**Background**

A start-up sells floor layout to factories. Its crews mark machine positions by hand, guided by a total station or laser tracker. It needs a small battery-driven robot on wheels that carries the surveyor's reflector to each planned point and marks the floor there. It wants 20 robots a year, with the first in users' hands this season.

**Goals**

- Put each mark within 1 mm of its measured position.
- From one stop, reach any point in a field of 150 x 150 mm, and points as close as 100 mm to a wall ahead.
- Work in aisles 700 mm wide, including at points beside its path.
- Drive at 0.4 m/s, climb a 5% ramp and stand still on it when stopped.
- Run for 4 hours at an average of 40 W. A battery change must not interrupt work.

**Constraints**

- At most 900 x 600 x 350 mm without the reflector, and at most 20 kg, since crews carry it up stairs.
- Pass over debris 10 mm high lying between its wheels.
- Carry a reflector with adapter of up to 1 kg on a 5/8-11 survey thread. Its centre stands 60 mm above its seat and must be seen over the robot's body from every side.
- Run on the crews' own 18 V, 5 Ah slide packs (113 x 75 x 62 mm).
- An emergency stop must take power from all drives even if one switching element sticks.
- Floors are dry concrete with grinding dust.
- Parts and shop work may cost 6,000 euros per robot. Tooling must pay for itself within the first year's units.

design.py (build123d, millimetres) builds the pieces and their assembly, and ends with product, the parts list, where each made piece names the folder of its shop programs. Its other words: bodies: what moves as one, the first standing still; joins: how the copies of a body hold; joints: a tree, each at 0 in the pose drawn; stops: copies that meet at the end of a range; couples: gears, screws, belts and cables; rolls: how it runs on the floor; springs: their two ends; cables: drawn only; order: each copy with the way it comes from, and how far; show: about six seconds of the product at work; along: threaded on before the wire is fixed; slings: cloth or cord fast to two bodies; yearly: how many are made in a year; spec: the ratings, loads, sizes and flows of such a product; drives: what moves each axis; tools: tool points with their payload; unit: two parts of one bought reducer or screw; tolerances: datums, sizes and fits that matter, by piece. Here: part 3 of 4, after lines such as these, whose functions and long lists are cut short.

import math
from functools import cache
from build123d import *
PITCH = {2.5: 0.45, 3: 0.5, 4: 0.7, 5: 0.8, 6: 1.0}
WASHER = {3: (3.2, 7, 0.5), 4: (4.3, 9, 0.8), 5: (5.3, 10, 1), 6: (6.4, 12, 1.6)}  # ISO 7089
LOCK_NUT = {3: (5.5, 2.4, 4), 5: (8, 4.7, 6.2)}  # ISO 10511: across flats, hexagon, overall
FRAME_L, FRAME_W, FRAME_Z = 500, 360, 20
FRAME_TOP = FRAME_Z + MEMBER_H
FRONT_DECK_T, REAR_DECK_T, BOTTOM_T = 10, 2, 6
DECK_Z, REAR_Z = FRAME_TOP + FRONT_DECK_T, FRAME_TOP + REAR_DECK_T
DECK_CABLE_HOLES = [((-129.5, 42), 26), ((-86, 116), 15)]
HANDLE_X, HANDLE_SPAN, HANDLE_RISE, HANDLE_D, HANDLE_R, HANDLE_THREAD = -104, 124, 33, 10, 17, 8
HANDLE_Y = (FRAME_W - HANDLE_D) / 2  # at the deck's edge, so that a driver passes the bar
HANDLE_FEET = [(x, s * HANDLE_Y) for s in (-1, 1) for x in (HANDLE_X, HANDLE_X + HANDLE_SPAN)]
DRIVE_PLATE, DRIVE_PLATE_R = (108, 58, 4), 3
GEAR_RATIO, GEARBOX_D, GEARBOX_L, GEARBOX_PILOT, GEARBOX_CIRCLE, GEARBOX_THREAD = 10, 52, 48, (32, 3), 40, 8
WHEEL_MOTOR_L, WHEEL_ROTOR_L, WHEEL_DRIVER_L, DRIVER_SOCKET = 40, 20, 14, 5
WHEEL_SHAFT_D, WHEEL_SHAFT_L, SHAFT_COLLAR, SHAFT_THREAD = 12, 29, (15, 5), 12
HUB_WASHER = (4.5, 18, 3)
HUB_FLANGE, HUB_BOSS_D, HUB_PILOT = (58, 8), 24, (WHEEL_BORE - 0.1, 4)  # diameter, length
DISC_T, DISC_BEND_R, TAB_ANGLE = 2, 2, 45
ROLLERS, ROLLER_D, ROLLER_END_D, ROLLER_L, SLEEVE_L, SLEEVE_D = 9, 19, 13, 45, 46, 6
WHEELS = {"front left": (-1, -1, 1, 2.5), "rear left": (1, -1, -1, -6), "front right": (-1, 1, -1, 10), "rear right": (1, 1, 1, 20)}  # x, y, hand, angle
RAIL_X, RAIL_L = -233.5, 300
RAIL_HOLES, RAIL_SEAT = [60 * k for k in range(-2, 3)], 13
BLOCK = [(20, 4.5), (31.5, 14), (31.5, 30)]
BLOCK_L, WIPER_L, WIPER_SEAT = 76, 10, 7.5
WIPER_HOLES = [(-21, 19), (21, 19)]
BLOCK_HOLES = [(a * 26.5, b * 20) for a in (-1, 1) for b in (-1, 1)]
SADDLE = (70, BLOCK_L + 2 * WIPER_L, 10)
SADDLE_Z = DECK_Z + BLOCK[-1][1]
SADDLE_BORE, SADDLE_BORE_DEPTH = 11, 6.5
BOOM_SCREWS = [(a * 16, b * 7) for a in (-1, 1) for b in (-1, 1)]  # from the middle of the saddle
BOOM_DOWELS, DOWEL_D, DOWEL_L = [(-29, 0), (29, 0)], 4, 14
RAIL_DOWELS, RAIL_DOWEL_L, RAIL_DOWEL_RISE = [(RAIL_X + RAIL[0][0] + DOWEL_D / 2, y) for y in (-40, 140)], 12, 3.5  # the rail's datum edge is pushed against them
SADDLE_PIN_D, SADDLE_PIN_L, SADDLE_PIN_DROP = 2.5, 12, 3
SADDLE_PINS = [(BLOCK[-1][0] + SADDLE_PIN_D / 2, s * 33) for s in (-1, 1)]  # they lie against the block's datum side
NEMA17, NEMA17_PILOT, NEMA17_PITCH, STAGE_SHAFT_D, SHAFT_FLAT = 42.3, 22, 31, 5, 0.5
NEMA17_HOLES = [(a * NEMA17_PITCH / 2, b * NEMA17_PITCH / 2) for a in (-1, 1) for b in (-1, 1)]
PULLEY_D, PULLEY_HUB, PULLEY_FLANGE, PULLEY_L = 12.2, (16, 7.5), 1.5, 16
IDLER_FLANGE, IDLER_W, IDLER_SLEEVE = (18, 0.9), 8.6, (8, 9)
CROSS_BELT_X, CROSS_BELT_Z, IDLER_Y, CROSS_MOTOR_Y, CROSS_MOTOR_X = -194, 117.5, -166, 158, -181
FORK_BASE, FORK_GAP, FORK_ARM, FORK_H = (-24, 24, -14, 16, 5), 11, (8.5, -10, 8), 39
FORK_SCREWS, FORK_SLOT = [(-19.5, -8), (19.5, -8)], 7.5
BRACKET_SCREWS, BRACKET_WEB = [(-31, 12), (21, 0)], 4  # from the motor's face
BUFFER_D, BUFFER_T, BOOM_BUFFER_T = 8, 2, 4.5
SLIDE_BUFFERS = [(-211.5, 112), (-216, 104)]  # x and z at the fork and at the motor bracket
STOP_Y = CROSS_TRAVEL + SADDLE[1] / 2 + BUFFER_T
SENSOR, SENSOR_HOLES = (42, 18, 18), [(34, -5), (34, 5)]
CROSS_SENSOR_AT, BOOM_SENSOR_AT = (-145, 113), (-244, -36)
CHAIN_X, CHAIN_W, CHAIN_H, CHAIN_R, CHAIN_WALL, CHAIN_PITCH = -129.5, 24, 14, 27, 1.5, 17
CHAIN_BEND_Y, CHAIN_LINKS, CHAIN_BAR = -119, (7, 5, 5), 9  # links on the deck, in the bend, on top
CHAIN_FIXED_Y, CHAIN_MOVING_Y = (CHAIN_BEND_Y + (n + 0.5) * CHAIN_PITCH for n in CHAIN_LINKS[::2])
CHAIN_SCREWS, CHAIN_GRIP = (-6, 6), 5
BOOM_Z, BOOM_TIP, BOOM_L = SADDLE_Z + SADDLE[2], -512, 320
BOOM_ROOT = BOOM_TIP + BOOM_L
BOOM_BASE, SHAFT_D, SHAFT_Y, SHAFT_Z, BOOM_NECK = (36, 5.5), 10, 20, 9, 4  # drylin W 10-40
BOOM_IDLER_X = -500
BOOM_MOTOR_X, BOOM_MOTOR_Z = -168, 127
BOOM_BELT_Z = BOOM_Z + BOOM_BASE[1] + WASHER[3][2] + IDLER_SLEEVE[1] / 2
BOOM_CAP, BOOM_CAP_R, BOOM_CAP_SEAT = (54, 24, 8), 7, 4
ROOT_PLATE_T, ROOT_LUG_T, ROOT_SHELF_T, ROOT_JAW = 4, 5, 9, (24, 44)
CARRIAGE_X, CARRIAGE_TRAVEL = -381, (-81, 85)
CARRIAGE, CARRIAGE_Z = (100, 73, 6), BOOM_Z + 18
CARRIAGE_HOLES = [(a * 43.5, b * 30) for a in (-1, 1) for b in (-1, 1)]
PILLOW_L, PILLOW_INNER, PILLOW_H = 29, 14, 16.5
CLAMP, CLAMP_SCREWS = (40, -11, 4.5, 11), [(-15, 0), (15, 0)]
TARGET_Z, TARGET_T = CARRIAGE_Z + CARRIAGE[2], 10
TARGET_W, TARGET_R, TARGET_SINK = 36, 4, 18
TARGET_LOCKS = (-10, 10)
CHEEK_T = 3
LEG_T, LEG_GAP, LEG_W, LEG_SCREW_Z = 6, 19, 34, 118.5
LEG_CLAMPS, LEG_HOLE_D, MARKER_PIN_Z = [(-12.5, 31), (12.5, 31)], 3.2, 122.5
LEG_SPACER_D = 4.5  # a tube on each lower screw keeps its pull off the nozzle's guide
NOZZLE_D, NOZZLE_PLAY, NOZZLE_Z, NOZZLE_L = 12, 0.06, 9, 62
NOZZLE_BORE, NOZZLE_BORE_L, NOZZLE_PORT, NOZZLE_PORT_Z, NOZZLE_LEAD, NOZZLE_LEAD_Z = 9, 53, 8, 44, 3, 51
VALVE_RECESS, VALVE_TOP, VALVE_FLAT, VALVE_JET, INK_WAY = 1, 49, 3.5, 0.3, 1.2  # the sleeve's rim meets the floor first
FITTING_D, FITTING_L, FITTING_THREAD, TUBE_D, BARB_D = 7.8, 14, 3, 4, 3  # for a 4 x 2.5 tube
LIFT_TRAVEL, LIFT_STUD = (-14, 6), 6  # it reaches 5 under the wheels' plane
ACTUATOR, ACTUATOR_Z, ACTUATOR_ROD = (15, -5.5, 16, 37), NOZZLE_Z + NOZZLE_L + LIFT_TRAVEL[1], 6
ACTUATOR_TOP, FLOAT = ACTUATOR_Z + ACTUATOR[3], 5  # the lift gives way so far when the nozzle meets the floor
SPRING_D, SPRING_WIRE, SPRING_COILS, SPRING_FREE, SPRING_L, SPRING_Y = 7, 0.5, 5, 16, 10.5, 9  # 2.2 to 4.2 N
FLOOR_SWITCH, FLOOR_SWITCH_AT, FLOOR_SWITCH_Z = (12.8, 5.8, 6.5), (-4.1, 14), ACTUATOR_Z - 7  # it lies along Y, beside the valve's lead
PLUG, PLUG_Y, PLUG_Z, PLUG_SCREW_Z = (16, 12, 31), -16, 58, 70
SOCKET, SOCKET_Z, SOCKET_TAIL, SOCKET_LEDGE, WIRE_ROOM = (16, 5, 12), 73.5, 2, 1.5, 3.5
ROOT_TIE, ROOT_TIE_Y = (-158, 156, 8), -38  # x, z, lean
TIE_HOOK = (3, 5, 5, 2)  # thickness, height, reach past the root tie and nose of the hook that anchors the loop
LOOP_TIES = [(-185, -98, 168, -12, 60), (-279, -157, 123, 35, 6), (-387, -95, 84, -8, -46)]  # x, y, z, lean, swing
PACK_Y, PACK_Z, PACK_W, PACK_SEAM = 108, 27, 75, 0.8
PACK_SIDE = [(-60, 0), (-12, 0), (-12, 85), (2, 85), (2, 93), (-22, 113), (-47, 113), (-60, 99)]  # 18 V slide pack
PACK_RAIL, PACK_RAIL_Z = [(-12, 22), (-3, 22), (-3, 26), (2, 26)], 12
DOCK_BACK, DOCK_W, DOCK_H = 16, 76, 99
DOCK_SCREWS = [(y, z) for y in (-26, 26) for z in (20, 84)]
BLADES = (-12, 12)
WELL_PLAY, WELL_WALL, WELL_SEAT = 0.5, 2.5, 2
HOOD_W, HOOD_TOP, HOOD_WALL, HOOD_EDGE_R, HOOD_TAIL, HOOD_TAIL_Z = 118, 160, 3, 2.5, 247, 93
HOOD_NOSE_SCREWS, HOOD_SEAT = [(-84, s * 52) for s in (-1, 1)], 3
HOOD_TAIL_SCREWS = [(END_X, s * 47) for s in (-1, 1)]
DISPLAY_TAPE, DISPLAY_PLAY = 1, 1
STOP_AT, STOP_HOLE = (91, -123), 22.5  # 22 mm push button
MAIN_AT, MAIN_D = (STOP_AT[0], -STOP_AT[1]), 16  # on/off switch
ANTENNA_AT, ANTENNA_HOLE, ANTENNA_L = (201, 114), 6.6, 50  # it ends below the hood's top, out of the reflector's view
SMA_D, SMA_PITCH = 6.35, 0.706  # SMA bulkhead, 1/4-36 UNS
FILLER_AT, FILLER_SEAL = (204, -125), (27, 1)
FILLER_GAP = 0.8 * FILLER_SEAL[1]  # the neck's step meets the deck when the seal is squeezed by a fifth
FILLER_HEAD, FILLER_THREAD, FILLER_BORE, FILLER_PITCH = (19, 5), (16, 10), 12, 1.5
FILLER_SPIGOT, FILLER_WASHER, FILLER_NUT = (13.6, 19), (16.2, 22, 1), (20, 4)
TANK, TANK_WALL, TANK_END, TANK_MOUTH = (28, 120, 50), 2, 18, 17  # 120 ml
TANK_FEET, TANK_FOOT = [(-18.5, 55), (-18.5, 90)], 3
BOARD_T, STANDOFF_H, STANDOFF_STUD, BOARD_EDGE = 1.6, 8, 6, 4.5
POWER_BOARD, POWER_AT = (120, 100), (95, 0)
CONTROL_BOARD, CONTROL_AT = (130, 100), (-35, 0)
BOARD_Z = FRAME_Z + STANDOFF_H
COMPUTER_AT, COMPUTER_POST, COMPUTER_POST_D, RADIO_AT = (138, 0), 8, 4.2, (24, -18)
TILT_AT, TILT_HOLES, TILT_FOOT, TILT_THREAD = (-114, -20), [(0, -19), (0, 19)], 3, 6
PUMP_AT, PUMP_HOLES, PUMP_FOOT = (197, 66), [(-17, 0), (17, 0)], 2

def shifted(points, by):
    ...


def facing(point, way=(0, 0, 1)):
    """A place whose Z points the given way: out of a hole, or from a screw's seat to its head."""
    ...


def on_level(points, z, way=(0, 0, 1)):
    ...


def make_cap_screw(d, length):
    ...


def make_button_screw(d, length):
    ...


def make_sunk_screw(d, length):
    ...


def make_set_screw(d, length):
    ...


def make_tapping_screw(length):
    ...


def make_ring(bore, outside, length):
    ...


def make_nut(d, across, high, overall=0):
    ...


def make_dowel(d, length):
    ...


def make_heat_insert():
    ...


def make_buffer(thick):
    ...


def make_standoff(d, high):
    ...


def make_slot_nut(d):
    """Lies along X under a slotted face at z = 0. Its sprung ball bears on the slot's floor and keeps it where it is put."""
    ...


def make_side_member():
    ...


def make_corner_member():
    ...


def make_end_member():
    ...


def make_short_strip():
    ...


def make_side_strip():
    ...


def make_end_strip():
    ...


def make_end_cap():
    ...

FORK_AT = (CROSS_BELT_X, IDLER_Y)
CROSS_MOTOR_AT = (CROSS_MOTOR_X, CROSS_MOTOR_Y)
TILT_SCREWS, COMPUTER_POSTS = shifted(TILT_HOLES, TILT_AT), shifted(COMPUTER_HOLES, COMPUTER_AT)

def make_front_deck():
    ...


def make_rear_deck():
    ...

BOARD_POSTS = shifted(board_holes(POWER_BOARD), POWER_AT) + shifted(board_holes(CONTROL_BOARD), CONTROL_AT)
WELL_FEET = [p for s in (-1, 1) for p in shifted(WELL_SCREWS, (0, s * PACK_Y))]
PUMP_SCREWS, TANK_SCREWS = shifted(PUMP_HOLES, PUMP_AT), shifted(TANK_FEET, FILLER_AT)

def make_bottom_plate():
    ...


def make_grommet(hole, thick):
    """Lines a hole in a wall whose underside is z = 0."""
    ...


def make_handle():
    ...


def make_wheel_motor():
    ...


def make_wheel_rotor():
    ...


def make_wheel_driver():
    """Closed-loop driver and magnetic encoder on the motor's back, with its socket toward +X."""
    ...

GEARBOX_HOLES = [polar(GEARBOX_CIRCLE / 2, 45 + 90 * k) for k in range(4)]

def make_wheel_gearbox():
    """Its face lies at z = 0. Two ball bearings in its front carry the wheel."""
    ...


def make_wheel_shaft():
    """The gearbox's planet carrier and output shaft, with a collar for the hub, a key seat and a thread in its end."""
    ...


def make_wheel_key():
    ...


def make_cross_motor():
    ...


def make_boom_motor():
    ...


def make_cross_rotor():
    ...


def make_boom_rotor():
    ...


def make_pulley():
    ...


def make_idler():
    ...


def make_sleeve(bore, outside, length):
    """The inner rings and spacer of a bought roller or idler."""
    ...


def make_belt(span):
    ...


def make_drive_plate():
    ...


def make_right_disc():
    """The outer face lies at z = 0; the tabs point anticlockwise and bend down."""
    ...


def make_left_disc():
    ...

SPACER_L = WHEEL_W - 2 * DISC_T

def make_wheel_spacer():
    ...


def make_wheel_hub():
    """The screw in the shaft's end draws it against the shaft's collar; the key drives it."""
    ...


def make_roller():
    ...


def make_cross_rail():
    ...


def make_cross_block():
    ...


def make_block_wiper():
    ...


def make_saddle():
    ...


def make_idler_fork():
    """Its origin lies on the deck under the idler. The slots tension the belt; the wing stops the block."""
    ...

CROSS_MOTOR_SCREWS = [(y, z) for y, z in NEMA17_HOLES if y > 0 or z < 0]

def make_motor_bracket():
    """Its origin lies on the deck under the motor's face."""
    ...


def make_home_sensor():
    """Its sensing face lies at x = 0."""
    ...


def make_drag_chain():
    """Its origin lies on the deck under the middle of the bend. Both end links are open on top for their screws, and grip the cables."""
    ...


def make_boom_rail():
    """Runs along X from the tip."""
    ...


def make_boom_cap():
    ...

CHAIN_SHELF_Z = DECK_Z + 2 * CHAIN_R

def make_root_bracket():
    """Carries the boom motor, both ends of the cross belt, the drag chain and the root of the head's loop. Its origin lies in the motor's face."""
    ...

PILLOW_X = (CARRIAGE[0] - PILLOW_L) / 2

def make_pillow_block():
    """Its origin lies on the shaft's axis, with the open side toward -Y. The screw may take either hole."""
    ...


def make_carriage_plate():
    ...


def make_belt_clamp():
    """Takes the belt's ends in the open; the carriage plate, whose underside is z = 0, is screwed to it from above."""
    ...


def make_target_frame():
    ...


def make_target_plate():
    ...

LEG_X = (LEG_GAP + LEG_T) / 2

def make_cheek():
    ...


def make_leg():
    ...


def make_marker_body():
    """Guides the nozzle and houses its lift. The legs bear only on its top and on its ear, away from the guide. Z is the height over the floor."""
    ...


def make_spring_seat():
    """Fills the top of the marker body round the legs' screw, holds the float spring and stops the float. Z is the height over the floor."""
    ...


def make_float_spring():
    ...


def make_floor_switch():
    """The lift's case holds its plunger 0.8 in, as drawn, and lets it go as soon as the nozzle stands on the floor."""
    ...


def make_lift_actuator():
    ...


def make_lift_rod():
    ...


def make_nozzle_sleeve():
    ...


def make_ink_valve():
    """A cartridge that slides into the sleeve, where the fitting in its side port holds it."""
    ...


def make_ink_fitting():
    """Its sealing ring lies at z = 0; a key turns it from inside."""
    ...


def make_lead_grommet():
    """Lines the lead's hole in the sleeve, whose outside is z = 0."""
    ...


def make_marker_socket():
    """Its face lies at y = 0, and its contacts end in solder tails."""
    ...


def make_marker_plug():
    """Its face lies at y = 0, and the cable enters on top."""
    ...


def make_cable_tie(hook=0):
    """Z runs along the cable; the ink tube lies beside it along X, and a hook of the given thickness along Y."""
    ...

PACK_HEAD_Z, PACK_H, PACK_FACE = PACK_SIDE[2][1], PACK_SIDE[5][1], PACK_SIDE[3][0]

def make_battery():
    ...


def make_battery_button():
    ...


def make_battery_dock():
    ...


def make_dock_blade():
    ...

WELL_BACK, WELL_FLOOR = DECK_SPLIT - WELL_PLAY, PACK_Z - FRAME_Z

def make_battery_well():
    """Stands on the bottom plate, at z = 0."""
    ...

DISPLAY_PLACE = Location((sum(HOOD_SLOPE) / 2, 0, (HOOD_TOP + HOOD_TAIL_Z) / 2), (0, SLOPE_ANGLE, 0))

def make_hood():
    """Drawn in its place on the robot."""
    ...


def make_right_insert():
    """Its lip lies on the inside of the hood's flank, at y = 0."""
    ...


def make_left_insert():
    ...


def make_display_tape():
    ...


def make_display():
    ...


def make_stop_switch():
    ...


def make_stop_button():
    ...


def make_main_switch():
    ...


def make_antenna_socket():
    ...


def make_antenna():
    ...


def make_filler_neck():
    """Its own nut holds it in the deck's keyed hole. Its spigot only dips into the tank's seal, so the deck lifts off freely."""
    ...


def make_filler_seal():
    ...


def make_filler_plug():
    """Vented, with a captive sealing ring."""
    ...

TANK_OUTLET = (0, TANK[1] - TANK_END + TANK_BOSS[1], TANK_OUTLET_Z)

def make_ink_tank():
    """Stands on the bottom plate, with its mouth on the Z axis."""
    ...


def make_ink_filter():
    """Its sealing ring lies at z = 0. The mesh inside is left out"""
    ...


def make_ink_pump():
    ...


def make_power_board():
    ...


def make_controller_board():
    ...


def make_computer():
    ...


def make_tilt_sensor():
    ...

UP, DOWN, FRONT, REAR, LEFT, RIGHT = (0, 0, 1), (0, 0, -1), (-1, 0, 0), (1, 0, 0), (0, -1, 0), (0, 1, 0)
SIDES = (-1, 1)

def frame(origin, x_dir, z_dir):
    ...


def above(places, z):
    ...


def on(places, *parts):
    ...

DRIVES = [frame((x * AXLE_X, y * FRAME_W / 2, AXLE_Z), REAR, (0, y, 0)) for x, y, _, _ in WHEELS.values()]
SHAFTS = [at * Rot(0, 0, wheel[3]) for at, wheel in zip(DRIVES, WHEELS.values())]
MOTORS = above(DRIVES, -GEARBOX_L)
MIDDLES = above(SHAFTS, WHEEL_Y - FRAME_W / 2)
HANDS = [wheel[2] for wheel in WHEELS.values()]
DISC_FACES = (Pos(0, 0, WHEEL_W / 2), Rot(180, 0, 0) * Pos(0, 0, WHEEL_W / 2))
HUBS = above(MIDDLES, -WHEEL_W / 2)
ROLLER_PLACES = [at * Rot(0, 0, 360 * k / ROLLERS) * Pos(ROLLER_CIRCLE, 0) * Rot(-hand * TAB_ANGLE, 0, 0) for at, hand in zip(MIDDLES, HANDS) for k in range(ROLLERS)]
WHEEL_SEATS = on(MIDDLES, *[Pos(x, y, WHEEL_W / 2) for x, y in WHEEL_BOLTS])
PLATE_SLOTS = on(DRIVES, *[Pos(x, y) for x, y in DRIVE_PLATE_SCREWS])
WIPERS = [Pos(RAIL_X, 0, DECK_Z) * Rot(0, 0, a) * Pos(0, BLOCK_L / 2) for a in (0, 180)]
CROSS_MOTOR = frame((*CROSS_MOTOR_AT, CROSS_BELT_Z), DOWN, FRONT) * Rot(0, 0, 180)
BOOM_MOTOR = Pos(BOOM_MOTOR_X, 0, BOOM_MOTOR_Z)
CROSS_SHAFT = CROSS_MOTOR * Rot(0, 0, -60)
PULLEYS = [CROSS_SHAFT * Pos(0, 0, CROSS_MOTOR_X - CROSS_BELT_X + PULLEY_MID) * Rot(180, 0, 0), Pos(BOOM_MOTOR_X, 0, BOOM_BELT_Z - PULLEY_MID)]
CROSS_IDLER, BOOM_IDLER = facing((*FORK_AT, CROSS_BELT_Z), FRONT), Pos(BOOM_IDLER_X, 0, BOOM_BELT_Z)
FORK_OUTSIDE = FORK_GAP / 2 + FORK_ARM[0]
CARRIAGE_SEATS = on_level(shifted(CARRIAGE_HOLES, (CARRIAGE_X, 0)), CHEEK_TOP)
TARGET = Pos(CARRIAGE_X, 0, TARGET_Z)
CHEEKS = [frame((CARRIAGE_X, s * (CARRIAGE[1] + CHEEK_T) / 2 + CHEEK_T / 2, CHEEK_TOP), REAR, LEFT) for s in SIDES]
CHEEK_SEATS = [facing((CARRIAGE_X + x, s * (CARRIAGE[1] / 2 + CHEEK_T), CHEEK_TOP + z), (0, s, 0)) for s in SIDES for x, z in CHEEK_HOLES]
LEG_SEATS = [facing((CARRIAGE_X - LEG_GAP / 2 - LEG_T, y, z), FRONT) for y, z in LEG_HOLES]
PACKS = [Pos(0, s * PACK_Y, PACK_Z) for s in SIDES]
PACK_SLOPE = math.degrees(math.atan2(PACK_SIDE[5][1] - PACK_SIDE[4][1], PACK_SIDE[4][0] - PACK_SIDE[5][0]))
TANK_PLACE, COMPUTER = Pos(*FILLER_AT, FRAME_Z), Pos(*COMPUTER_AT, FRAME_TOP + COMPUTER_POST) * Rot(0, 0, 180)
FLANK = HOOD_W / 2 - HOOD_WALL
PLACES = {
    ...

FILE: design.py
    "Handle": [Pos(HANDLE_X, s * HANDLE_Y, DECK_Z) for s in SIDES],
    "Handle screw": on_level(HANDLE_FEET, FRAME_TOP, DOWN),
    # wheel drives
    "Drive plate": DRIVES,
    "Drive plate screw": above(PLATE_SLOTS, DRIVE_PLATE[2]),
    "Wheel gearbox": DRIVES,
    "Wheel shaft": SHAFTS,
    "Wheel key": SHAFTS,
    "Wheel motor": MOTORS,
    "Wheel driver": [at * Pos(0, 0, -WHEEL_MOTOR_L) * Rot(0, 0, 90 + 90 * wheel[0]) for at, wheel in zip(MOTORS, WHEELS.values())],
    "Wheel rotor": MOTORS,
    "Gearbox screw, thread lock": on(DRIVES, *[Pos(x, y, DRIVE_PLATE[2]) for x, y in GEARBOX_HOLES]),
    "Wheel hub": HUBS,
    "Hub washer": above(HUBS, HUB_PILOT[1]),
    "Hub screw, thread lock": above(HUBS, HUB_PILOT[1] + HUB_WASHER[2]),
    "Right disc": on([at for at, hand in zip(MIDDLES, HANDS) if hand > 0], *DISC_FACES),
    "Left disc": on([at for at, hand in zip(MIDDLES, HANDS) if hand < 0], *DISC_FACES),
    "Wheel spacer": above(MIDDLES, -SPACER_L / 2),
    "Wheel washer": WHEEL_SEATS,
    "Wheel screw, thread lock": above(WHEEL_SEATS, WASHER[5][2]),
    "Roller": ROLLER_PLACES,
    "Roller sleeve": ROLLER_PLACES,
    "Roller screw": above(ROLLER_PLACES, SLEEVE_L / 2 + DISC_T),
    "Roller nut": on(ROLLER_PLACES, Rot(180, 0, 0) * Pos(0, 0, SLEEVE_L / 2 + DISC_T)),
    # cross slide
    "Cross rail": [Pos(RAIL_X, 0, DECK_Z)],
    "Rail screw": on_level([(RAIL_X, y) for y in RAIL_HOLES], DECK_Z + RAIL_SEAT),
    "Rail dowel": on_level(RAIL_DOWELS, DECK_Z + RAIL_DOWEL_RISE - RAIL_DOWEL_L),
    "Cross block": [Pos(RAIL_X, 0, DECK_Z)],
    "Block wiper": WIPERS,
    "Wiper screw": on(WIPERS, *[facing((x, WIPER_SEAT, z), RIGHT) for x, z in WIPER_HOLES]),
    "Saddle": [Pos(RAIL_X, 0, SADDLE_Z)],
    "Saddle pin": on_level(shifted(SADDLE_PINS, (RAIL_X, 0)), SADDLE_Z - SADDLE_PIN_DROP),
    "Saddle screw, thread lock": on_level(shifted(BLOCK_HOLES, (RAIL_X, 0)), BOOM_Z - SADDLE_BORE_DEPTH),
    "Idler fork": [Pos(*FORK_AT, DECK_Z)],
    "Fork washer": on_level(shifted(FORK_SCREWS, FORK_AT), DECK_Z + FORK_BASE[4]),
    "Fork screw": on_level(shifted(FORK_SCREWS, FORK_AT), DECK_Z + FORK_BASE[4] + WASHER[4][2]),
    "Cross idler": [CROSS_IDLER],
    "Cross idler sleeve": [CROSS_IDLER],
    "Cross idler washer": [CROSS_IDLER * Pos(0, 0, z) for z in (IDLER_SLEEVE[1] / 2, -FORK_GAP / 2)],
    "Cross idler screw": [CROSS_IDLER * Pos(0, 0, FORK_OUTSIDE)],
    "Cross idler nut": [CROSS_IDLER * Rot(180, 0, 0) * Pos(0, 0, FORK_OUTSIDE)],
    "Motor bracket": [Pos(*CROSS_MOTOR_AT, DECK_Z)],
    "Bracket screw": on_level(shifted(BRACKET_SCREWS, CROSS_MOTOR_AT), DECK_Z + 5),
    "Cross motor": [CROSS_MOTOR],
    "Cross rotor": [CROSS_SHAFT],
    "Stage motor screw": [facing((CROSS_MOTOR_X - BRACKET_WEB, CROSS_MOTOR_Y + y, CROSS_BELT_Z + z), FRONT) for y, z in CROSS_MOTOR_SCREWS]
    + on([BOOM_MOTOR], *on_level(NEMA17_HOLES, ROOT_PLATE_T)),
    "Pulley": PULLEYS,
    "Pulley set screw, thread lock": on(PULLEYS, facing((STAGE_SHAFT_D / 2 - SHAFT_FLAT + 5, 0, PULLEY_HUB[1] / 2), REAR)),
    "Cross belt": [frame((CROSS_BELT_X, (IDLER_Y + CROSS_MOTOR_Y) / 2, CROSS_BELT_Z), RIGHT, REAR)],
    "Slide buffer": [facing((x, s * STOP_Y, z), (0, s, 0)) for (x, z), s in zip(SLIDE_BUFFERS, SIDES)],
    "Home sensor": [Pos(*CROSS_SENSOR_AT, DECK_Z), Pos(*BOOM_SENSOR_AT, BOOM_Z)],
    "Sensor screw": on_level(shifted(SENSOR_HOLES, CROSS_SENSOR_AT), DECK_Z + SENSOR[2]) + on_level(shifted(SENSOR_HOLES, BOOM_SENSOR_AT), BOOM_Z + SENSOR[2]),
    "Drag chain": [Pos(CHAIN_X, CHAIN_BEND_Y, DECK_Z)],
    "Chain screw": on_level([(CHAIN_X + x, CHAIN_FIXED_Y) for x in CHAIN_SCREWS], DECK_Z + CHAIN_WALL),
    "Chain shelf screw": on_level([(CHAIN_X + x, CHAIN_MOVING_Y) for x in CHAIN_SCREWS], CHAIN_SHELF_Z + CHAIN_WALL),
    # boom
    "Boom rail": [Pos(BOOM_TIP, 0, BOOM_Z)],
    "Boom screw": on_level(shifted(BOOM_SCREWS, (RAIL_X, 0)), BOOM_Z + BOOM_BASE[1]),
    "Boom dowel": on_level(shifted(BOOM_DOWELS, (RAIL_X, 0)), SADDLE_Z),
    "Boom cap": [frame((BOOM_TIP, 0, BOOM_Z + SHAFT_Z), LEFT, FRONT)],
    "Boom end screw": [facing((x, s * SHAFT_Y, BOOM_Z + SHAFT_Z), way) for x, way in ((BOOM_TIP - BOOM_CAP_SEAT, FRONT), (BOOM_ROOT + ROOT_LUG_T, REAR)) for s in SIDES],
    "Boom buffer": [facing((RAIL_X - SADDLE[0] / 2, CARRIAGE[1] / 2 + CHEEK_T / 2, SADDLE_Z + SADDLE[2] / 2 - 1), REAR)],
    "Root bracket": [BOOM_MOTOR],
    "Boom motor": [BOOM_MOTOR],
    "Boom rotor": [BOOM_MOTOR],
    "Boom idler": [BOOM_IDLER],
    "Boom idler sleeve": [BOOM_IDLER],
    "Boom idler washer": on_level([(BOOM_IDLER_X, 0)], BOOM_Z + BOOM_BASE[1]) + on_level([(BOOM_IDLER_X, 0)], BOOM_Z, DOWN),
    "Boom idler screw": [BOOM_IDLER * Pos(0, 0, IDLER_SLEEVE[1] / 2)],
    "Boom idler nut": on_level([(BOOM_IDLER_X, 0)], BOOM_Z - WASHER[3][2], DOWN),
    "Boom belt": [Pos((BOOM_IDLER_X + BOOM_MOTOR_X) / 2, 0, BOOM_BELT_Z)],
    # carriage and head
    "Pillow block": [Pos(CARRIAGE_X + a * PILLOW_X, s * SHAFT_Y, BOOM_Z + SHAFT_Z) * Rot(0, 0, 90 - 90 * s) for a in SIDES for s in SIDES],
    "Carriage plate": [Pos(CARRIAGE_X, 0, CARRIAGE_Z)],
    "Belt clamp": [Pos(CARRIAGE_X, 0, CARRIAGE_Z)],
    "Belt clamp insert": on_level(shifted(CLAMP_SCREWS, (CARRIAGE_X, 0)), CARRIAGE_Z),
    "Belt clamp screw": on_level(shifted(CLAMP_SCREWS, (CARRIAGE_X, 0)), TARGET_Z),
    "Target frame": [TARGET],
    "Target plate": [TARGET],
    "Carriage washer": CARRIAGE_SEATS,
    "Carriage screw": above(CARRIAGE_SEATS, WASHER[6][2]),

    "Target end screw": [TARGET * facing((s * (TARGET_W / 2 + 30), 0, TARGET_T / 2), (s, 0, 0)) for s in SIDES],
    "Target side screw": [TARGET * facing((0, s * (TARGET_W / 2 + 20), TARGET_T / 2), (0, s, 0)) for s in SIDES],
    "Target set screw": [TARGET * facing((x, s * (TARGET_W / 2 + 16), TARGET_T / 2), (0, s, 0)) for x in TARGET_LOCKS for s in SIDES],
    "Cheek": CHEEKS,
    "Cheek washer": CHEEK_SEATS,
    "Cheek screw": above(CHEEK_SEATS, WASHER[4][2]),
    "Leg": [frame((CARRIAGE_X + s * LEG_X - LEG_T / 2, 0, 0), RIGHT, REAR) for s in SIDES],
    "Leg screw": LEG_SEATS,
    "Leg nut": on(LEG_SEATS, Rot(180, 0, 0) * Pos(0, 0, LEG_GAP + 2 * LEG_T)),
    "Leg spacer": above(LEG_SEATS[:len(LEG_CLAMPS)], -LEG_T - LEG_GAP),
    "Marker body": [Pos(CARRIAGE_X, 0, 0)],
    "Spring seat": [Pos(CARRIAGE_X, 0, 0)],
    "Float spring": [Pos(CARRIAGE_X, SPRING_Y, ACTUATOR_TOP)],
    "Floor switch": [Pos(CARRIAGE_X, 0, 0) * Pos(*FLOOR_SWITCH_AT, FLOOR_SWITCH_Z) * Rot(0, 0, 90)],
    "Lift actuator": [Pos(CARRIAGE_X, 0, ACTUATOR_Z)],
    "Lift rod": [Pos(CARRIAGE_X, 0, NOZZLE_Z + NOZZLE_L)],
    "Nozzle sleeve": [Pos(CARRIAGE_X, 0, NOZZLE_Z)],
    "Ink valve": [Pos(CARRIAGE_X, 0, NOZZLE_Z)],
    "Ink fitting": [facing((CARRIAGE_X, VALVE_FLAT, NOZZLE_Z + NOZZLE_PORT_Z), RIGHT)],
    "Lead grommet": [facing((CARRIAGE_X, NOZZLE_D / 2, NOZZLE_Z + NOZZLE_LEAD_Z), RIGHT)],
    "Marker socket": [Pos(CARRIAGE_X, PLUG_Y, SOCKET_Z)],
    "Marker plug": [Pos(CARRIAGE_X, PLUG_Y, PLUG_Z)],
    "Plug screw": [facing((CARRIAGE_X, PLUG_Y - PLUG[1], PLUG_SCREW_Z), LEFT)],
    "Cable tie": [Pos(x, y, z) * Rot(0, 0, swing) * Rot(0, -lean, 0) * frame((0, 0, 0), RIGHT, REAR) for x, y, z, lean, swing in LOOP_TIES],
    "Root tie": [frame((ROOT_TIE[0] + TIE_HOOK[0] / 2, ROOT_TIE_Y, ROOT_TIE[1]), UP, RIGHT) * Rot(0, -ROOT_TIE[2], 0)],
    # packs, hood and fittings
    "Battery well": [Pos(0, s * PACK_Y, FRAME_Z) for s in SIDES],
    "Well screw": on_level(WELL_FEET, FRAME_Z + WELL_SEAT),
    "Battery dock": PACKS,
    "Dock blade": on(PACKS, *[Pos(0, y, PACK_RAIL_Z) for y in BLADES]),
    "Dock screw": on(PACKS, *[facing((WELL_BACK, y, z), REAR) for y, z in DOCK_SCREWS]),
    "Battery": PACKS,
    "Battery button": on(PACKS, Pos((PACK_FACE + PACK_SIDE[5][0]) / 2, 0, (PACK_SIDE[4][1] + PACK_H) / 2) * Rot(0, PACK_SLOPE, 0) * Pos(-2, 0)),
    "Hood": [Pos(0, 0, 0)],
    "Hood nose screw": on_level(HOOD_NOSE_SCREWS, DECK_Z + HOOD_SEAT),
    "Hood tail screw": on_level(HOOD_TAIL_SCREWS, HOOD_TAIL_Z),
    "Left insert": [Pos(0, -FLANK, 0)],
    "Right insert": [Pos(0, FLANK, 0)],
    "Display tape": [DISPLAY_PLACE],
    "Display": above([DISPLAY_PLACE], DISPLAY_TAPE),
    "Stop switch": [Pos(*STOP_AT, REAR_Z)],
    "Stop button": [Pos(*STOP_AT, REAR_Z + 6.5)],
    "Stop nut": on_level([STOP_AT], FRAME_TOP, DOWN),
    "Main switch": [Pos(*MAIN_AT, REAR_Z)],
    "Main switch nut": on_level([MAIN_AT], FRAME_TOP, DOWN),
    "Antenna socket": [Pos(*ANTENNA_AT, REAR_Z)],
    "Antenna nut": on_level([ANTENNA_AT], FRAME_TOP, DOWN),
    "Antenna": [Pos(*ANTENNA_AT, REAR_Z + 2)],
    "Filler seal": [Pos(*FILLER_AT, REAR_Z)],
    "Filler washer": on_level([FILLER_AT], FRAME_TOP, DOWN),
    "Filler nut": on_level([FILLER_AT], FRAME_TOP - FILLER_WASHER[2], DOWN),
    "Filler neck": [Pos(*FILLER_AT, REAR_Z + FILLER_GAP)],
    "Filler plug": [Pos(*FILLER_AT, REAR_Z + FILLER_GAP + FILLER_HEAD[1])],
    "Ink tank": [TANK_PLACE],
    "Tank seal": above([TANK_PLACE], TANK[2] - TANK_WALL),
    "Ink filter": [TANK_PLACE * facing(TANK_OUTLET, RIGHT)],
    "Ink pump": [Pos(*PUMP_AT, FRAME_Z)],
    "Power board": [Pos(*POWER_AT, BOARD_Z)],
    "Controller board": [Pos(*CONTROL_AT, BOARD_Z)],
    "Board standoff": on_level(BOARD_POSTS, FRAME_Z),
    "Board screw": on_level(BOARD_POSTS, BOARD_Z + BOARD_T),
    "Computer": [COMPUTER],
    "Computer standoff": on_level(COMPUTER_POSTS, FRAME_TOP),
    "Computer screw": on_level(COMPUTER_POSTS, FRAME_TOP + COMPUTER_POST + BOARD_T),
    "Tilt sensor": [frame((*TILT_AT, FRAME_TOP), REAR, DOWN)],
    "Foot screw": on_level(PUMP_SCREWS, FRAME_Z + PUMP_FOOT) + on_level(TANK_SCREWS, FRAME_Z + TANK_FOOT) + on_level(TILT_SCREWS, FRAME_TOP - TILT_FOOT, DOWN),
}

if __name__ == "__main__":
    assembly = Compound(children=[
        *[at * make_bottom_plate() for at in PLACES["Bottom plate"]],  # Bottom plate
        *[at * make_side_member() for at in PLACES["Side member"]],  # Side member
        *[at * make_corner_member() for at in PLACES["Corner member"]],  # Corner member
        *[at * make_end_member() for at in PLACES["End member"]],  # End member
        *[at * make_button_screw(6, 20) for at in PLACES["Corner screw"]],  # Corner screw
        *[at * make_end_cap() for at in PLACES["End cap"]],  # End cap
        *[at * make_short_strip() for at in PLACES["Short strip"]],  # Short strip
        *[at * make_side_strip() for at in PLACES["Side strip"]],  # Side strip
        *[at * make_end_strip() for at in PLACES["End strip"]],  # End strip
        *[at * make_slot_nut(5) for at in PLACES["Slot nut M5"]],  # Slot nut M5
        *[at * make_slot_nut(6) for at in PLACES["Slot nut M6"]],  # Slot nut M6
        *[at * make_button_screw(5, 10) for at in PLACES["Bottom screw"]],  # Bottom screw
        *[at * make_heat_insert() for at in PLACES["Bottom insert"]],  # Bottom insert
        *[at * make_front_deck() for at in PLACES["Front deck"]],  # Front deck
        *[at * make_button_screw(5, 16) for at in PLACES["Front deck screw"]],  # Front deck screw
        *[at * make_rear_deck() for at in PLACES["Rear deck"]],  # Rear deck
        *[at * make_button_screw(5, 10) for at in PLACES["Rear deck screw"]],  # Rear deck screw
        *[at * make_grommet(DECK_CABLE_HOLES[0][1], FRONT_DECK_T) for at in PLACES["Chain grommet"]],  # Chain grommet
        *[at * make_grommet(DECK_CABLE_HOLES[1][1], FRONT_DECK_T) for at in PLACES["Motor grommet"]],  # Motor grommet
        *[at * make_handle() for at in PLACES["Handle"]],  # Handle
        *[at * make_sunk_screw(4, 16) for at in PLACES["Handle screw"]],  # Handle screw
        *[at * make_drive_plate() for at in PLACES["Drive plate"]],  # Drive plate
        *[at * make_button_screw(6, 12) for at in PLACES["Drive plate screw"]],  # Drive plate screw
        *[at * make_wheel_gearbox() for at in PLACES["Wheel gearbox"]],  # Wheel gearbox
        *[at * make_wheel_shaft() for at in PLACES["Wheel shaft"]],  # Wheel shaft
        *[at * make_wheel_key() for at in PLACES["Wheel key"]],  # Wheel key
        *[at * make_wheel_motor() for at in PLACES["Wheel motor"]],  # Wheel motor
        *[at * make_wheel_driver() for at in PLACES["Wheel driver"]],  # Wheel driver
        *[at * make_wheel_rotor() for at in PLACES["Wheel rotor"]],  # Wheel rotor
        *[at * make_button_screw(5, 10) for at in PLACES["Gearbox screw, thread lock"]],  # Gearbox screw, thread lock
        *[at * make_wheel_hub() for at in PLACES["Wheel hub"]],  # Wheel hub
        *[at * make_ring(*HUB_WASHER) for at in PLACES["Hub washer"]],  # Hub washer
        *[at * make_cap_screw(4, 16) for at in PLACES["Hub screw, thread lock"]],  # Hub screw, thread lock
        *[at * make_right_disc() for at in PLACES["Right disc"]],  # Right disc
        *[at * make_left_disc() for at in PLACES["Left disc"]],  # Left disc
        *[at * make_wheel_spacer() for at in PLACES["Wheel spacer"]],  # Wheel spacer
        *[at * make_ring(*WASHER[5]) for at in PLACES["Wheel washer"]],  # Wheel washer
        *[at * make_cap_screw(5, 60) for at in PLACES["Wheel screw, thread lock"]],  # Wheel screw, thread lock
        *[at * make_roller() for at in PLACES["Roller"]],  # Roller
        *[at * make_sleeve(3.1, SLEEVE_D, SLEEVE_L) for at in PLACES["Roller sleeve"]],  # Roller sleeve
        *[at * make_cap_screw(3, 55) for at in PLACES["Roller screw"]],  # Roller screw
        *[at * make_nut(3, *LOCK_NUT[3]) for at in PLACES["Roller nut"]],  # Roller nut
        *[at * make_cross_rail() for at in PLACES["Cross rail"]],  # Cross rail
        *[at * make_cap_screw(5, 20) for at in PLACES["Rail screw"]],  # Rail screw
        *[at * make_dowel(DOWEL_D, RAIL_DOWEL_L) for at in PLACES["Rail dowel"]],  # Rail dowel
        *[at * make_cross_block() for at in PLACES["Cross block"]],  # Cross block
        *[at * make_block_wiper() for at in PLACES["Block wiper"]],  # Block wiper
        *[at * make_button_screw(3, 12) for at in PLACES["Wiper screw"]],  # Wiper screw
        *[at * make_saddle() for at in PLACES["Saddle"]],  # Saddle
        *[at * make_dowel(SADDLE_PIN_D, SADDLE_PIN_L) for at in PLACES["Saddle pin"]],  # Saddle pin
        *[at * make_cap_screw(6, 12) for at in PLACES["Saddle screw, thread lock"]],  # Saddle screw, thread lock
        *[at * make_idler_fork() for at in PLACES["Idler fork"]],  # Idler fork
        *[at * make_ring(*WASHER[4]) for at in PLACES["Fork washer"]],  # Fork washer
        *[at * make_cap_screw(4, 12) for at in PLACES["Fork screw"]],  # Fork screw
        *[at * make_idler() for at in PLACES["Cross idler"]],  # Cross idler
        *[at * make_sleeve(5.05, *IDLER_SLEEVE) for at in PLACES["Cross idler sleeve"]],  # Cross idler sleeve
        *[at * make_ring(*WASHER[5]) for at in PLACES["Cross idler washer"]],  # Cross idler washer
        *[at * make_cap_screw(5, 35) for at in PLACES["Cross idler screw"]],  # Cross idler screw
        *[at * make_nut(5, *LOCK_NUT[5]) for at in PLACES["Cross idler nut"]],  # Cross idler nut
        *[at * make_motor_bracket() for at in PLACES["Motor bracket"]],  # Motor bracket
        *[at * make_sunk_screw(4, 12) for at in PLACES["Bracket screw"]],  # Bracket screw
        *[at * make_cross_motor() for at in PLACES["Cross motor"]],  # Cross motor
        *[at * make_cross_rotor() for at in PLACES["Cross rotor"]],  # Cross rotor
        *[at * make_cap_screw(3, 8) for at in PLACES["Stage motor screw"]],  # Stage motor screw
        *[at * make_pulley() for at in PLACES["Pulley"]],  # Pulley
        *[at * make_set_screw(3, 5) for at in PLACES["Pulley set screw, thread lock"]],  # Pulley set screw, thread lock
        *[at * make_belt(CROSS_MOTOR_Y - IDLER_Y) for at in PLACES["Cross belt"]],  # Cross belt
        *[at * make_buffer(BUFFER_T) for at in PLACES["Slide buffer"]],  # Slide buffer
        *[at * make_home_sensor() for at in PLACES["Home sensor"]],  # Home sensor
        *[at * make_button_screw(3, 25) for at in PLACES["Sensor screw"]],  # Sensor screw
        *[at * make_drag_chain() for at in PLACES["Drag chain"]],  # Drag chain
        *[at * make_button_screw(3, 8) for at in PLACES["Chain screw"]],  # Chain screw
        *[at * make_tapping_screw(9.5) for at in PLACES["Chain shelf screw"]],  # Chain shelf screw
        *[at * make_boom_rail() for at in PLACES["Boom rail"]],  # Boom rail
        *[at * make_sunk_screw(5, 12) for at in PLACES["Boom screw"]],  # Boom screw
        *[at * make_dowel(DOWEL_D, DOWEL_L) for at in PLACES["Boom dowel"]],  # Boom dowel
        *[at * make_boom_cap() for at in PLACES["Boom cap"]],  # Boom cap
        *[at * make_cap_screw(4, 12) for at in PLACES["Boom end screw"]],  # Boom end screw
        *[at * make_buffer(BOOM_BUFFER_T) for at in PLACES["Boom buffer"]],  # Boom buffer
        *[at * make_root_bracket() for at in PLACES["Root bracket"]],  # Root bracket
        *[at * make_boom_motor() for at in PLACES["Boom motor"]],  # Boom motor
        *[at * make_boom_rotor() for at in PLACES["Boom rotor"]],  # Boom rotor
        *[at * make_idler() for at in PLACES["Boom idler"]],  # Boom idler
        *[at * make_sleeve(3.05, *IDLER_SLEEVE) for at in PLACES["Boom idler sleeve"]],  # Boom idler sleeve
        *[at * make_ring(*WASHER[3]) for at in PLACES["Boom idler washer"]],  # Boom idler washer
        *[at * make_button_screw(3, 25) for at in PLACES["Boom idler screw"]],  # Boom idler screw
        *[at * make_nut(3, *LOCK_NUT[3]) for at in PLACES["Boom idler nut"]],  # Boom idler nut
        *[at * make_belt(BOOM_MOTOR_X - BOOM_IDLER_X) for at in PLACES["Boom belt"]],  # Boom belt
        *[at * make_pillow_block() for at in PLACES["Pillow block"]],  # Pillow block
        *[at * make_carriage_plate() for at in PLACES["Carriage plate"]],  # Carriage plate
        *[at * make_belt_clamp() for at in PLACES["Belt clamp"]],  # Belt clamp
        *[at * make_heat_insert() for at in PLACES["Belt clamp insert"]],  # Belt clamp insert
        *[at * make_sunk_screw(3, 10) for at in PLACES["Belt clamp screw"]],  # Belt clamp screw
        *[at * make_target_frame() for at in PLACES["Target frame"]],  # Target frame
        *[at * make_target_plate() for at in PLACES["Target plate"]],  # Target plate
        *[at * make_ring(*WASHER[6]) for at in PLACES["Carriage washer"]],  # Carriage washer
        *[at * make_cap_screw(6, 30) for at in PLACES["Carriage screw"]],  # Carriage screw
        *[at * make_cap_screw(3, 30) for at in PLACES["Target end screw"]],  # Target end screw
        *[at * make_cap_screw(3, 20) for at in PLACES["Target side screw"]],  # Target side screw
        *[at * make_set_screw(3, 16) for at in PLACES["Target set screw"]],  # Target set screw
        *[at * make_cheek() for at in PLACES["Cheek"]],  # Cheek
        *[at * make_ring(*WASHER[4]) for at in PLACES["Cheek washer"]],  # Cheek washer
        *[at * make_cap_screw(4, 12) for at in PLACES["Cheek screw"]],  # Cheek screw
        *[at * make_leg() for at in PLACES["Leg"]],  # Leg
        *[at * make_cap_screw(3, 35) for at in PLACES["Leg screw"]],  # Leg screw
        *[at * make_nut(3, *LOCK_NUT[3]) for at in PLACES["Leg nut"]],  # Leg nut
        *[at * make_ring(LEG_HOLE_D, LEG_SPACER_D, LEG_GAP) for at in PLACES["Leg spacer"]],  # Leg spacer
        *[at * make_marker_body() for at in PLACES["Marker body"]],  # Marker body
        *[at * make_spring_seat() for at in PLACES["Spring seat"]],  # Spring seat
        *[at * make_float_spring() for at in PLACES["Float spring"]],  # Float spring
        *[at * make_floor_switch() for at in PLACES["Floor switch"]],  # Floor switch
        *[at * make_lift_actuator() for at in PLACES["Lift actuator"]],  # Lift actuator
        *[at * make_lift_rod() for at in PLACES["Lift rod"]],  # Lift rod
        *[at * make_nozzle_sleeve() for at in PLACES["Nozzle sleeve"]],  # Nozzle sleeve
        *[at * make_ink_valve() for at in PLACES["Ink valve"]],  # Ink valve
        *[at * make_ink_fitting() for at in PLACES["Ink fitting"]],  # Ink fitting
        *[at * make_lead_grommet() for at in PLACES["Lead grommet"]],  # Lead grommet
        *[at * make_marker_socket() for at in PLACES["Marker socket"]],  # Marker socket
        *[at * make_marker_plug() for at in PLACES["Marker plug"]],  # Marker plug
        *[at * make_tapping_screw(19) for at in PLACES["Plug screw"]],  # Plug screw
        *[at * make_cable_tie() for at in PLACES["Cable tie"]],  # Cable tie
        *[at * make_cable_tie(TIE_HOOK[0]) for at in PLACES["Root tie"]],  # Root tie
        *[at * make_battery_well() for at in PLACES["Battery well"]],  # Battery well
        *[at * make_button_screw(3, 8) for at in PLACES["Well screw"]],  # Well screw
        *[at * make_battery_dock() for at in PLACES["Battery dock"]],  # Battery dock
        *[at * make_dock_blade() for at in PLACES["Dock blade"]],  # Dock blade
        *[at * make_sunk_screw(4, 20) for at in PLACES["Dock screw"]],  # Dock screw
        *[at * make_battery() for at in PLACES["Battery"]],  # Battery
        *[at * make_battery_button() for at in PLACES["Battery button"]],  # Battery button
        *[at * make_hood() for at in PLACES["Hood"]],  # Hood
        *[at * make_cap_screw(3, 8) for at in PLACES["Hood nose screw"]],  # Hood nose screw
        *[at * make_button_screw(5, 20) for at in PLACES["Hood tail screw"]],  # Hood tail screw
        *[at * make_left_insert() for at in PLACES["Left insert"]],  # Left insert
        *[at * make_right_insert() for at in PLACES["Right insert"]],  # Right insert
        *[at * make_display_tape() for at in PLACES["Display tape"]],  # Display tape
        *[at * make_display() for at in PLACES["Display"]],  # Display
        *[at * make_stop_switch() for at in PLACES["Stop switch"]],  # Stop switch
        *[at * make_stop_button() for at in PLACES["Stop button"]],  # Stop button
        *[at * make_nut(22, 27, 6) for at in PLACES["Stop nut"]],  # Stop nut
        *[at * make_main_switch() for at in PLACES["Main switch"]],  # Main switch
        *[at * make_nut(MAIN_D, 19, 3) for at in PLACES["Main switch nut"]],  # Main switch nut
        *[at * make_antenna_socket() for at in PLACES["Antenna socket"]],  # Antenna socket
        *[at * make_nut(SMA_D, 8, 2) for at in PLACES["Antenna nut"]],  # Antenna nut
        *[at * make_antenna() for at in PLACES["Antenna"]],  # Antenna
        *[at * make_filler_seal() for at in PLACES["Filler seal"]],  # Filler seal
        *[at * make_filler_neck() for at in PLACES["Filler neck"]],  # Filler neck
        *[at * make_ring(*FILLER_WASHER) for at in PLACES["Filler washer"]],  # Filler washer
        *[at * make_nut(FILLER_THREAD[0], *FILLER_NUT) for at in PLACES["Filler nut"]],  # Filler nut
        *[at * make_filler_plug() for at in PLACES["Filler plug"]],  # Filler plug
        *[at * make_ink_tank() for at in PLACES["Ink tank"]],  # Ink tank
        *[at * make_grommet(TANK_MOUTH, TANK_WALL) for at in PLACES["Tank seal"]],  # Tank seal
        *[at * make_ink_filter() for at in PLACES["Ink filter"]],  # Ink filter
        *[at * make_ink_pump() for at in PLACES["Ink pump"]],  # Ink pump
        *[at * make_power_board() for at in PLACES["Power board"]],  # Power board
        *[at * make_controller_board() for at in PLACES["Controller board"]],  # Controller board
        *[at * make_standoff(3, STANDOFF_H) for at in PLACES["Board standoff"]],  # Board standoff
        *[at * make_button_screw(3, 6) for at in PLACES["Board screw"]],  # Board screw
        *[at * make_computer() for at in PLACES["Computer"]],  # Computer
        *[at * make_ring(2.5, COMPUTER_POST_D, COMPUTER_POST) for at in PLACES["Computer standoff"]],  # Computer standoff
        *[at * make_cap_screw(2.5, 6) for at in PLACES["Computer screw"]],  # Computer screw
        *[at * make_tilt_sensor() for at in PLACES["Tilt sensor"]],  # Tilt sensor
        *[at * make_button_screw(3, 8) for at in PLACES["Foot screw"]],  # Foot screw
    ])


# ================================================================ the product
def made(folder, material, finish, **words):
    return {"folder": folder, "material": material, "finish": finish, **words}


def bought(name, material=None, finish=None, grams=None, *threads):
    words = {"bought": name, "material": material, "finish": finish or "zinc steel" * name.startswith("ISO"), "grams": grams, "threads": list(threads)}
    return {word: value for word, value in words.items() if value}


def bore(d, start, end, male=False, pitch=None):
    return {"male": male, "d": d, "pitch": pitch or PITCH[d], "from": list(start), "to": list(end)}


def thread(d, z0, z1, at=(0, 0), male=False, pitch=None):
    return bore(d, (*at, z0), (*at, z1), male, pitch)


ALUMINIUM, PROFILE, SHEET, STEEL = "aluminium 6061-T6", "aluminium 6063-T6", "aluminium 5052-H32", "mild steel S235"
WHEEL_MOTOR = ("planetary gearbox motor 10:1, 52 mm, output shaft on two ball bearings for 420 N radial and 200 N axial, "
               "with closed-loop stepper motor NEMA 17, 0.42 N m, 1.7 A, magnetic encoder and RS-485 driver")
CROSS_STEPPER, BOOM_STEPPER = "stepper motor NEMA 17 x 48, 0.5 N m, 1.5 A", "stepper motor NEMA 17 x 34, 0.28 N m, 1.2 A"
ROLLER, IDLER = "mecanum roller 19 x 45 with two sealed ball bearings", "GT2 idler with two ball bearings, bore {}"
GUIDE = "profile rail guide size 20 with long flanged ball block, 300 long"
LIFT = "micro linear actuator 12 V, 20 mm stroke, 18 N, with potentiometer"
PACK, DOCK = "lithium-ion slide battery 18 V 5 Ah with protection and thermistor", "slide battery adapter 18 V 30 A with 15 V cut-off, contacts and leads"
STOP = "emergency stop button 22 mm, twist to release, two break contacts"
NEMA17_THREADS = [thread(3, 0, -6, at) for at in NEMA17_HOLES]
PILLOW_TOP = CARRIAGE_Z - BOOM_Z - SHAFT_Z
PILLOW_THREADS = [thread(6, PILLOW_TOP, PILLOW_TOP - PILLOW_H + 1, (s * (CARRIAGE_HOLES[-1][0] - PILLOW_X), CARRIAGE_HOLES[-1][1] - SHAFT_Y)) for s in SIDES]

PIECES = {
    "Bottom plate": made("bottom_plate", "ABS", "#c8c8c4 plastic"),
    "Side member": made("side_member", PROFILE, "aluminium"),
    "Corner member": made("corner_member", PROFILE, "aluminium"),
    "End member": made("end_member", PROFILE, "aluminium"),
    "Corner screw": bought("ISO7380 M6x20"),
    "End cap": bought("profile end cap 30 x 60", "PA6", "#8f959b plastic", 5),
    "Short strip": made("short_strip", "PP", "#a5182b plastic", flexible=True),
    "Side strip": made("side_strip", "PP", "#a5182b plastic", flexible=True),
    "End strip": made("end_strip", "PP", "#a5182b plastic", flexible=True),
    "Slot nut M5": bought("T-slot nut M5 with spring ball, slot 6", STEEL, "zinc steel", 4, thread(5, -0.5, -8)),
    "Slot nut M6": bought("T-slot nut M6 with spring ball, slot 6", STEEL, "zinc steel", 4, thread(6, -2.5, -8)),
    "Bottom screw": bought("ISO7380 M5x10"),
    "Bottom insert": bought("INSERT M3x5"),
    "Front deck": made("front_deck", ALUMINIUM, "aluminium"),
    "Front deck screw": bought("ISO7380 M5x16"),
    "Rear deck": made("rear_deck", SHEET, "aluminium"),
    "Rear deck screw": bought("ISO7380 M5x10"),
    "Chain grommet": bought("rubber grommet for a 26 hole", "rubber EPDM", "black rubber", 3),
    "Motor grommet": bought("rubber grommet for a 15 hole", "rubber EPDM", "black rubber", 1.5),
    "Handle": made("handle", STEEL, "black paint"),
    "Handle screw": bought("ISO10642 M4x16"),
    "Drive plate": made("drive_plate", ALUMINIUM, "#8e8a84 anodised aluminium"),
    "Drive plate screw": bought("ISO7380 M6x12"),
    "Wheel gearbox": bought(WHEEL_MOTOR, STEEL, "steel", 330, *[thread(5, 0, -GEARBOX_THREAD, at) for at in GEARBOX_HOLES]),
    "Wheel shaft": bought(WHEEL_MOTOR, "alloy steel 42CrMo4", "steel", 130, thread(4, WHEEL_SHAFT_L, WHEEL_SHAFT_L - SHAFT_THREAD)),
    "Wheel key": bought(WHEEL_MOTOR, "steel C45", "steel", 2.4),
    "Wheel motor": bought(WHEEL_MOTOR, STEEL, "black paint", 225),
    "Wheel driver": bought(WHEEL_MOTOR, "ABS", "black plastic", 30),
    "Wheel rotor": bought(WHEEL_MOTOR, "steel C45", "steel", 55),
    "Gearbox screw, thread lock": bought("ISO7380 M5x10"),
    "Wheel hub": made("wheel_hub", ALUMINIUM, "aluminium"),
    "Hub washer": bought("shaft end washer 4.5 x 18 x 3", "steel C45", "zinc steel", 5.6),
    "Hub screw, thread lock": bought("ISO4762 M4x16"),
    "Right disc": made("right_disc", SHEET, "aluminium"),
    "Left disc": made("left_disc", SHEET, "aluminium"),
    "Wheel spacer": made("wheel_spacer", "acetal (POM)", "#d8d6cc plastic"),
    "Wheel washer": bought("ISO7089 M5"),
    "Wheel screw, thread lock": bought("ISO4762 M5x60"),
    "Roller": bought(ROLLER, "rubber NBR", "#4a4a4c rubber", 11),
    "Roller sleeve": bought(ROLLER, STEEL, "steel", 3),
    "Roller screw": bought("ISO4762 M3x55"),
    "Roller nut": bought("ISO10511 M3"),
    "Cross rail": bought(GUIDE, "bearing steel 100Cr6", "steel", 720),
    "Rail screw": bought("ISO4762 M5x20"),
    "Rail dowel": bought("ISO2338 4x12"),
    "Cross block": bought(GUIDE, "bearing steel 100Cr6", "steel", 480, *[thread(6, BLOCK[-1][1], BLOCK[-1][1] - 11, at) for at in BLOCK_HOLES],
                          *[bore(3, (x, s * BLOCK_L / 2, z), (x, s * (BLOCK_L / 2 - 6), z)) for x, z in WIPER_HOLES for s in SIDES]),
    "Block wiper": bought(GUIDE, "acetal (POM)", "black plastic", 15),
    "Wiper screw": bought("ISO7380 M3x12"),
    "Saddle": made("saddle", ALUMINIUM, "aluminium"),
    "Saddle pin": bought("ISO2338 2.5x12"),
    "Saddle screw, thread lock": bought("ISO4762 M6x12"),
    "Idler fork": made("idler_fork", "PA12", "black plastic"),
    "Fork washer": bought("ISO7089 M4"),
    "Fork screw": bought("ISO4762 M4x12"),
    "Cross idler": bought(IDLER.format(5), ALUMINIUM, "aluminium", 4),
    "Cross idler sleeve": bought(IDLER.format(5), STEEL, "steel", 2),
    "Cross idler washer": bought("ISO7089 M5"),
    "Cross idler screw": bought("ISO4762 M5x35"),
    "Cross idler nut": bought("ISO7040 M5"),
    "Motor bracket": made("motor_bracket", "PA12", "black plastic"),
    "Bracket screw": bought("ISO10642 M4x12"),
    "Cross motor": bought(CROSS_STEPPER, STEEL, "black paint", 290, *NEMA17_THREADS),
    "Cross rotor": bought(CROSS_STEPPER, "steel C45", "steel", 70),
    "Stage motor screw": bought("ISO4762 M3x8"),
    "Pulley": bought("GT2 pulley, 20 teeth, bore 5", ALUMINIUM, "aluminium", 6, bore(3, (PULLEY_HUB[0] / 2, 0, PULLEY_HUB[1] / 2), (STAGE_SHAFT_D / 2, 0, PULLEY_HUB[1] / 2))),
    "Pulley set screw, thread lock": bought("ISO4026 M3x5"),
    "Cross belt": bought("GT2 toothed belt, 2 mm pitch, 6 wide, 688 long", "rubber CR", "#3a2a28 rubber", 6),
    "Slide buffer": bought("FOOT 8x2"),
    "Home sensor": bought("inductive home switch, 18 mm square, 5 mm range on all metals, NPN, 10 to 30 V", "ABS", "black plastic", 25),
    "Sensor screw": bought("ISO7380 M3x25"),
    "Drag chain": bought("drag chain 14 x 24, R27, 17 links and two end links with strain relief", "PA6", "black plastic", 35),
    "Chain screw": bought("ISO7380 M3x8"),
    "Chain shelf screw": bought("TAPPING 2.9x9.5"),
    "Boom rail": made("boom_rail", PROFILE, "#8a8078 anodised aluminium"),
    "Boom screw": bought("ISO10642 M5x12"),
    "Boom dowel": bought("ISO2338 4x14"),
    "Boom cap": made("boom_cap", "PA12", "black plastic"),
    "Boom end screw": bought("ISO4762 M4x12"),
    "Boom buffer": bought("FOOT 8x4.5"),
    "Root bracket": made("root_bracket", "PA12", "black plastic"),
    "Boom motor": bought(BOOM_STEPPER, STEEL, "black paint", 180, *NEMA17_THREADS),
    "Boom rotor": bought(BOOM_STEPPER, "steel C45", "steel", 45),
    "Boom idler": bought(IDLER.format(3), ALUMINIUM, "aluminium", 4),
    "Boom idler sleeve": bought(IDLER.format(3), STEEL, "steel", 2),
    "Boom idler washer": bought("ISO7089 M3"),
    "Boom idler screw": bought("ISO7380 M3x25"),
    "Boom idler nut": bought("ISO10511 M3"),
    "Boom belt": bought("GT2 toothed belt, 2 mm pitch, 6 wide, 704 long", "rubber CR", "#4a2626 rubber", 6),
    "Pillow block": bought("drylin W pillow block, size 10, with plastic liner", "zinc", "zinc steel", 41, *PILLOW_THREADS),
    "Carriage plate": made("carriage_plate", ALUMINIUM, "aluminium"),
    "Belt clamp": made("belt_clamp", "PA12", "black plastic"),
    "Belt clamp insert": bought("INSERT M3x5"),
    "Belt clamp screw": bought("ISO10642 M3x10"),
    "Target frame": made("target_frame", ALUMINIUM, "aluminium"),
    "Target plate": made("target_plate", ALUMINIUM, "aluminium"),
    "Carriage washer": bought("ISO7089 M6"),
    "Carriage screw": bought("ISO4762 M6x30"),
    "Target end screw": bought("ISO4762 M3x30"),
    "Target side screw": bought("ISO4762 M3x20"),
    "Target set screw": bought("ISO4026 M3x16"),
    "Cheek": made("cheek", SHEET, "aluminium"),
    "Cheek washer": bought("ISO7089 M4"),
    "Cheek screw": bought("ISO4762 M4x12"),
    "Leg": made("leg", ALUMINIUM, "aluminium"),
    "Leg screw": bought("ISO4762 M3x35"),
    "Leg nut": bought("ISO10511 M3"),
    "Leg spacer": bought("spacer sleeve 3.2 x 4.5 x 19", "stainless steel 304", "steel", 1.2),
    "Marker body": made("marker_body", "PA12", "black plastic"),
    "Spring seat": made("spring_seat", "PA12", "black plastic"),

    "Float spring": made("float_spring", "stainless steel 304", "steel"),
    "Floor switch": bought("ultra-subminiature microswitch with pin plunger, 0.75 N, 30 V 0.1 A, with leads", "PBT-GF30", "black plastic", 0.6),
    "Lift actuator": bought(LIFT, "PA6", "black plastic", 12),
    "Lift rod": bought(LIFT, "stainless steel 304", "steel", 4, thread(4, 0, -LIFT_STUD, male=True)),
    "Nozzle sleeve": made("nozzle_sleeve", "stainless steel 303", "steel"),
    "Ink valve": bought("ink jet cartridge valve 12 V 2 W, 9 mm, with 0.3 nozzle and M3 side port", "stainless steel 316", "steel", 14, bore(3, (0, VALVE_FLAT, NOZZLE_PORT_Z), (0, -INK_WAY, NOZZLE_PORT_Z))),
    "Ink fitting": bought("push-in fitting M3 for 4 mm tube, with sealing ring", "stainless steel 316", "steel", 3, thread(3, 0, -FITTING_THREAD, male=True)),
    "Lead grommet": bought("rubber grommet for a 3 hole", "rubber EPDM", "black rubber", 0.1),
    "Marker socket": bought("rectangular socket insert, 8 poles", "PA6", "black plastic", 2),
    "Marker plug": bought("rectangular plug, 8 poles, with a hole for its screw", "PA6", "black plastic", 10),
    "Plug screw": bought("TAPPING 2.9x19"),
    "Cable tie": bought("cable tie 2.5 x 100", "PA6", "white plastic", 0.2),
    "Root tie": bought("cable tie 2.5 x 100", "PA6", "black plastic", 0.2),
    "Battery well": made("battery_well", "PA12", "black plastic"),
    "Well screw": bought("ISO7380 M3x8"),
    "Battery dock": bought(DOCK, "PA6", "#1d4a52 plastic", 60, *[bore(4, (DOCK_BACK, y, z), (DOCK_BACK - 10, y, z)) for y, z in DOCK_SCREWS]),
    "Dock blade": bought(DOCK, "brass C260", "brass", 0.7),
    "Dock screw": bought("ISO10642 M4x20"),
    "Battery": bought(PACK, "ABS", "#17181a plastic", 630),
    "Battery button": bought(PACK, "ABS", "#e6dcc0 plastic", 2),
    "Hood": made("hood", "PA12", "#9c1a2a paint"),
    "Hood nose screw": bought("ISO4762 M3x8"),
    "Hood tail screw": bought("ISO7380 M5x20"),
    "Left insert": made("left_insert", "PA12", "black plastic"),
    "Right insert": made("right_insert", "PA12", "black plastic"),
    "Display tape": made("display_tape", "foam", "black rubber"),
    "Display": bought("touch display 4.3 inch, 5 V 1.3 W, with cover glass", "glass", "#1c2024 plastic", 110),
    "Stop switch": bought(STOP, "PA6", "#e8b400 plastic", 25, thread(22, -2, -12, male=True, pitch=1)),
    "Stop button": bought(STOP, "PA6", "#d0142c plastic", 10),
    "Stop nut": bought("ring nut M22 x 1", "PA6", "black plastic", 3, thread(22, 0, 6, pitch=1)),
    "Main switch": bought("latching push switch 16 mm, 36 V 2 A, one make contact", "stainless steel 304", "steel", 14, thread(MAIN_D, -1, -14, male=True, pitch=1)),
    "Main switch nut": bought("panel nut M16 x 1", "stainless steel 304", "steel", 2.6, thread(MAIN_D, 0, 3, pitch=1)),
    "Antenna socket": bought("SMA bulkhead socket with coaxial lead and U.FL plug", "brass C360", "black paint", 8, *[thread(SMA_D, *z, male=True, pitch=SMA_PITCH) for z in ((0, -10), (9, 2))]),
    "Antenna nut": bought("SMA panel nut 1/4-36", "brass C360", "brass", 0.5, thread(SMA_D, 0, 2, pitch=SMA_PITCH)),
    "Antenna": bought("stub antenna 2.4 GHz, 50 long, SMA", "TPU", "black plastic", 8, thread(SMA_D, 0, 8, pitch=SMA_PITCH)),
    "Filler seal": made("filler_seal", "rubber EPDM", "black rubber"),
    "Filler neck": made("filler_neck", "brass C360", "brass"),
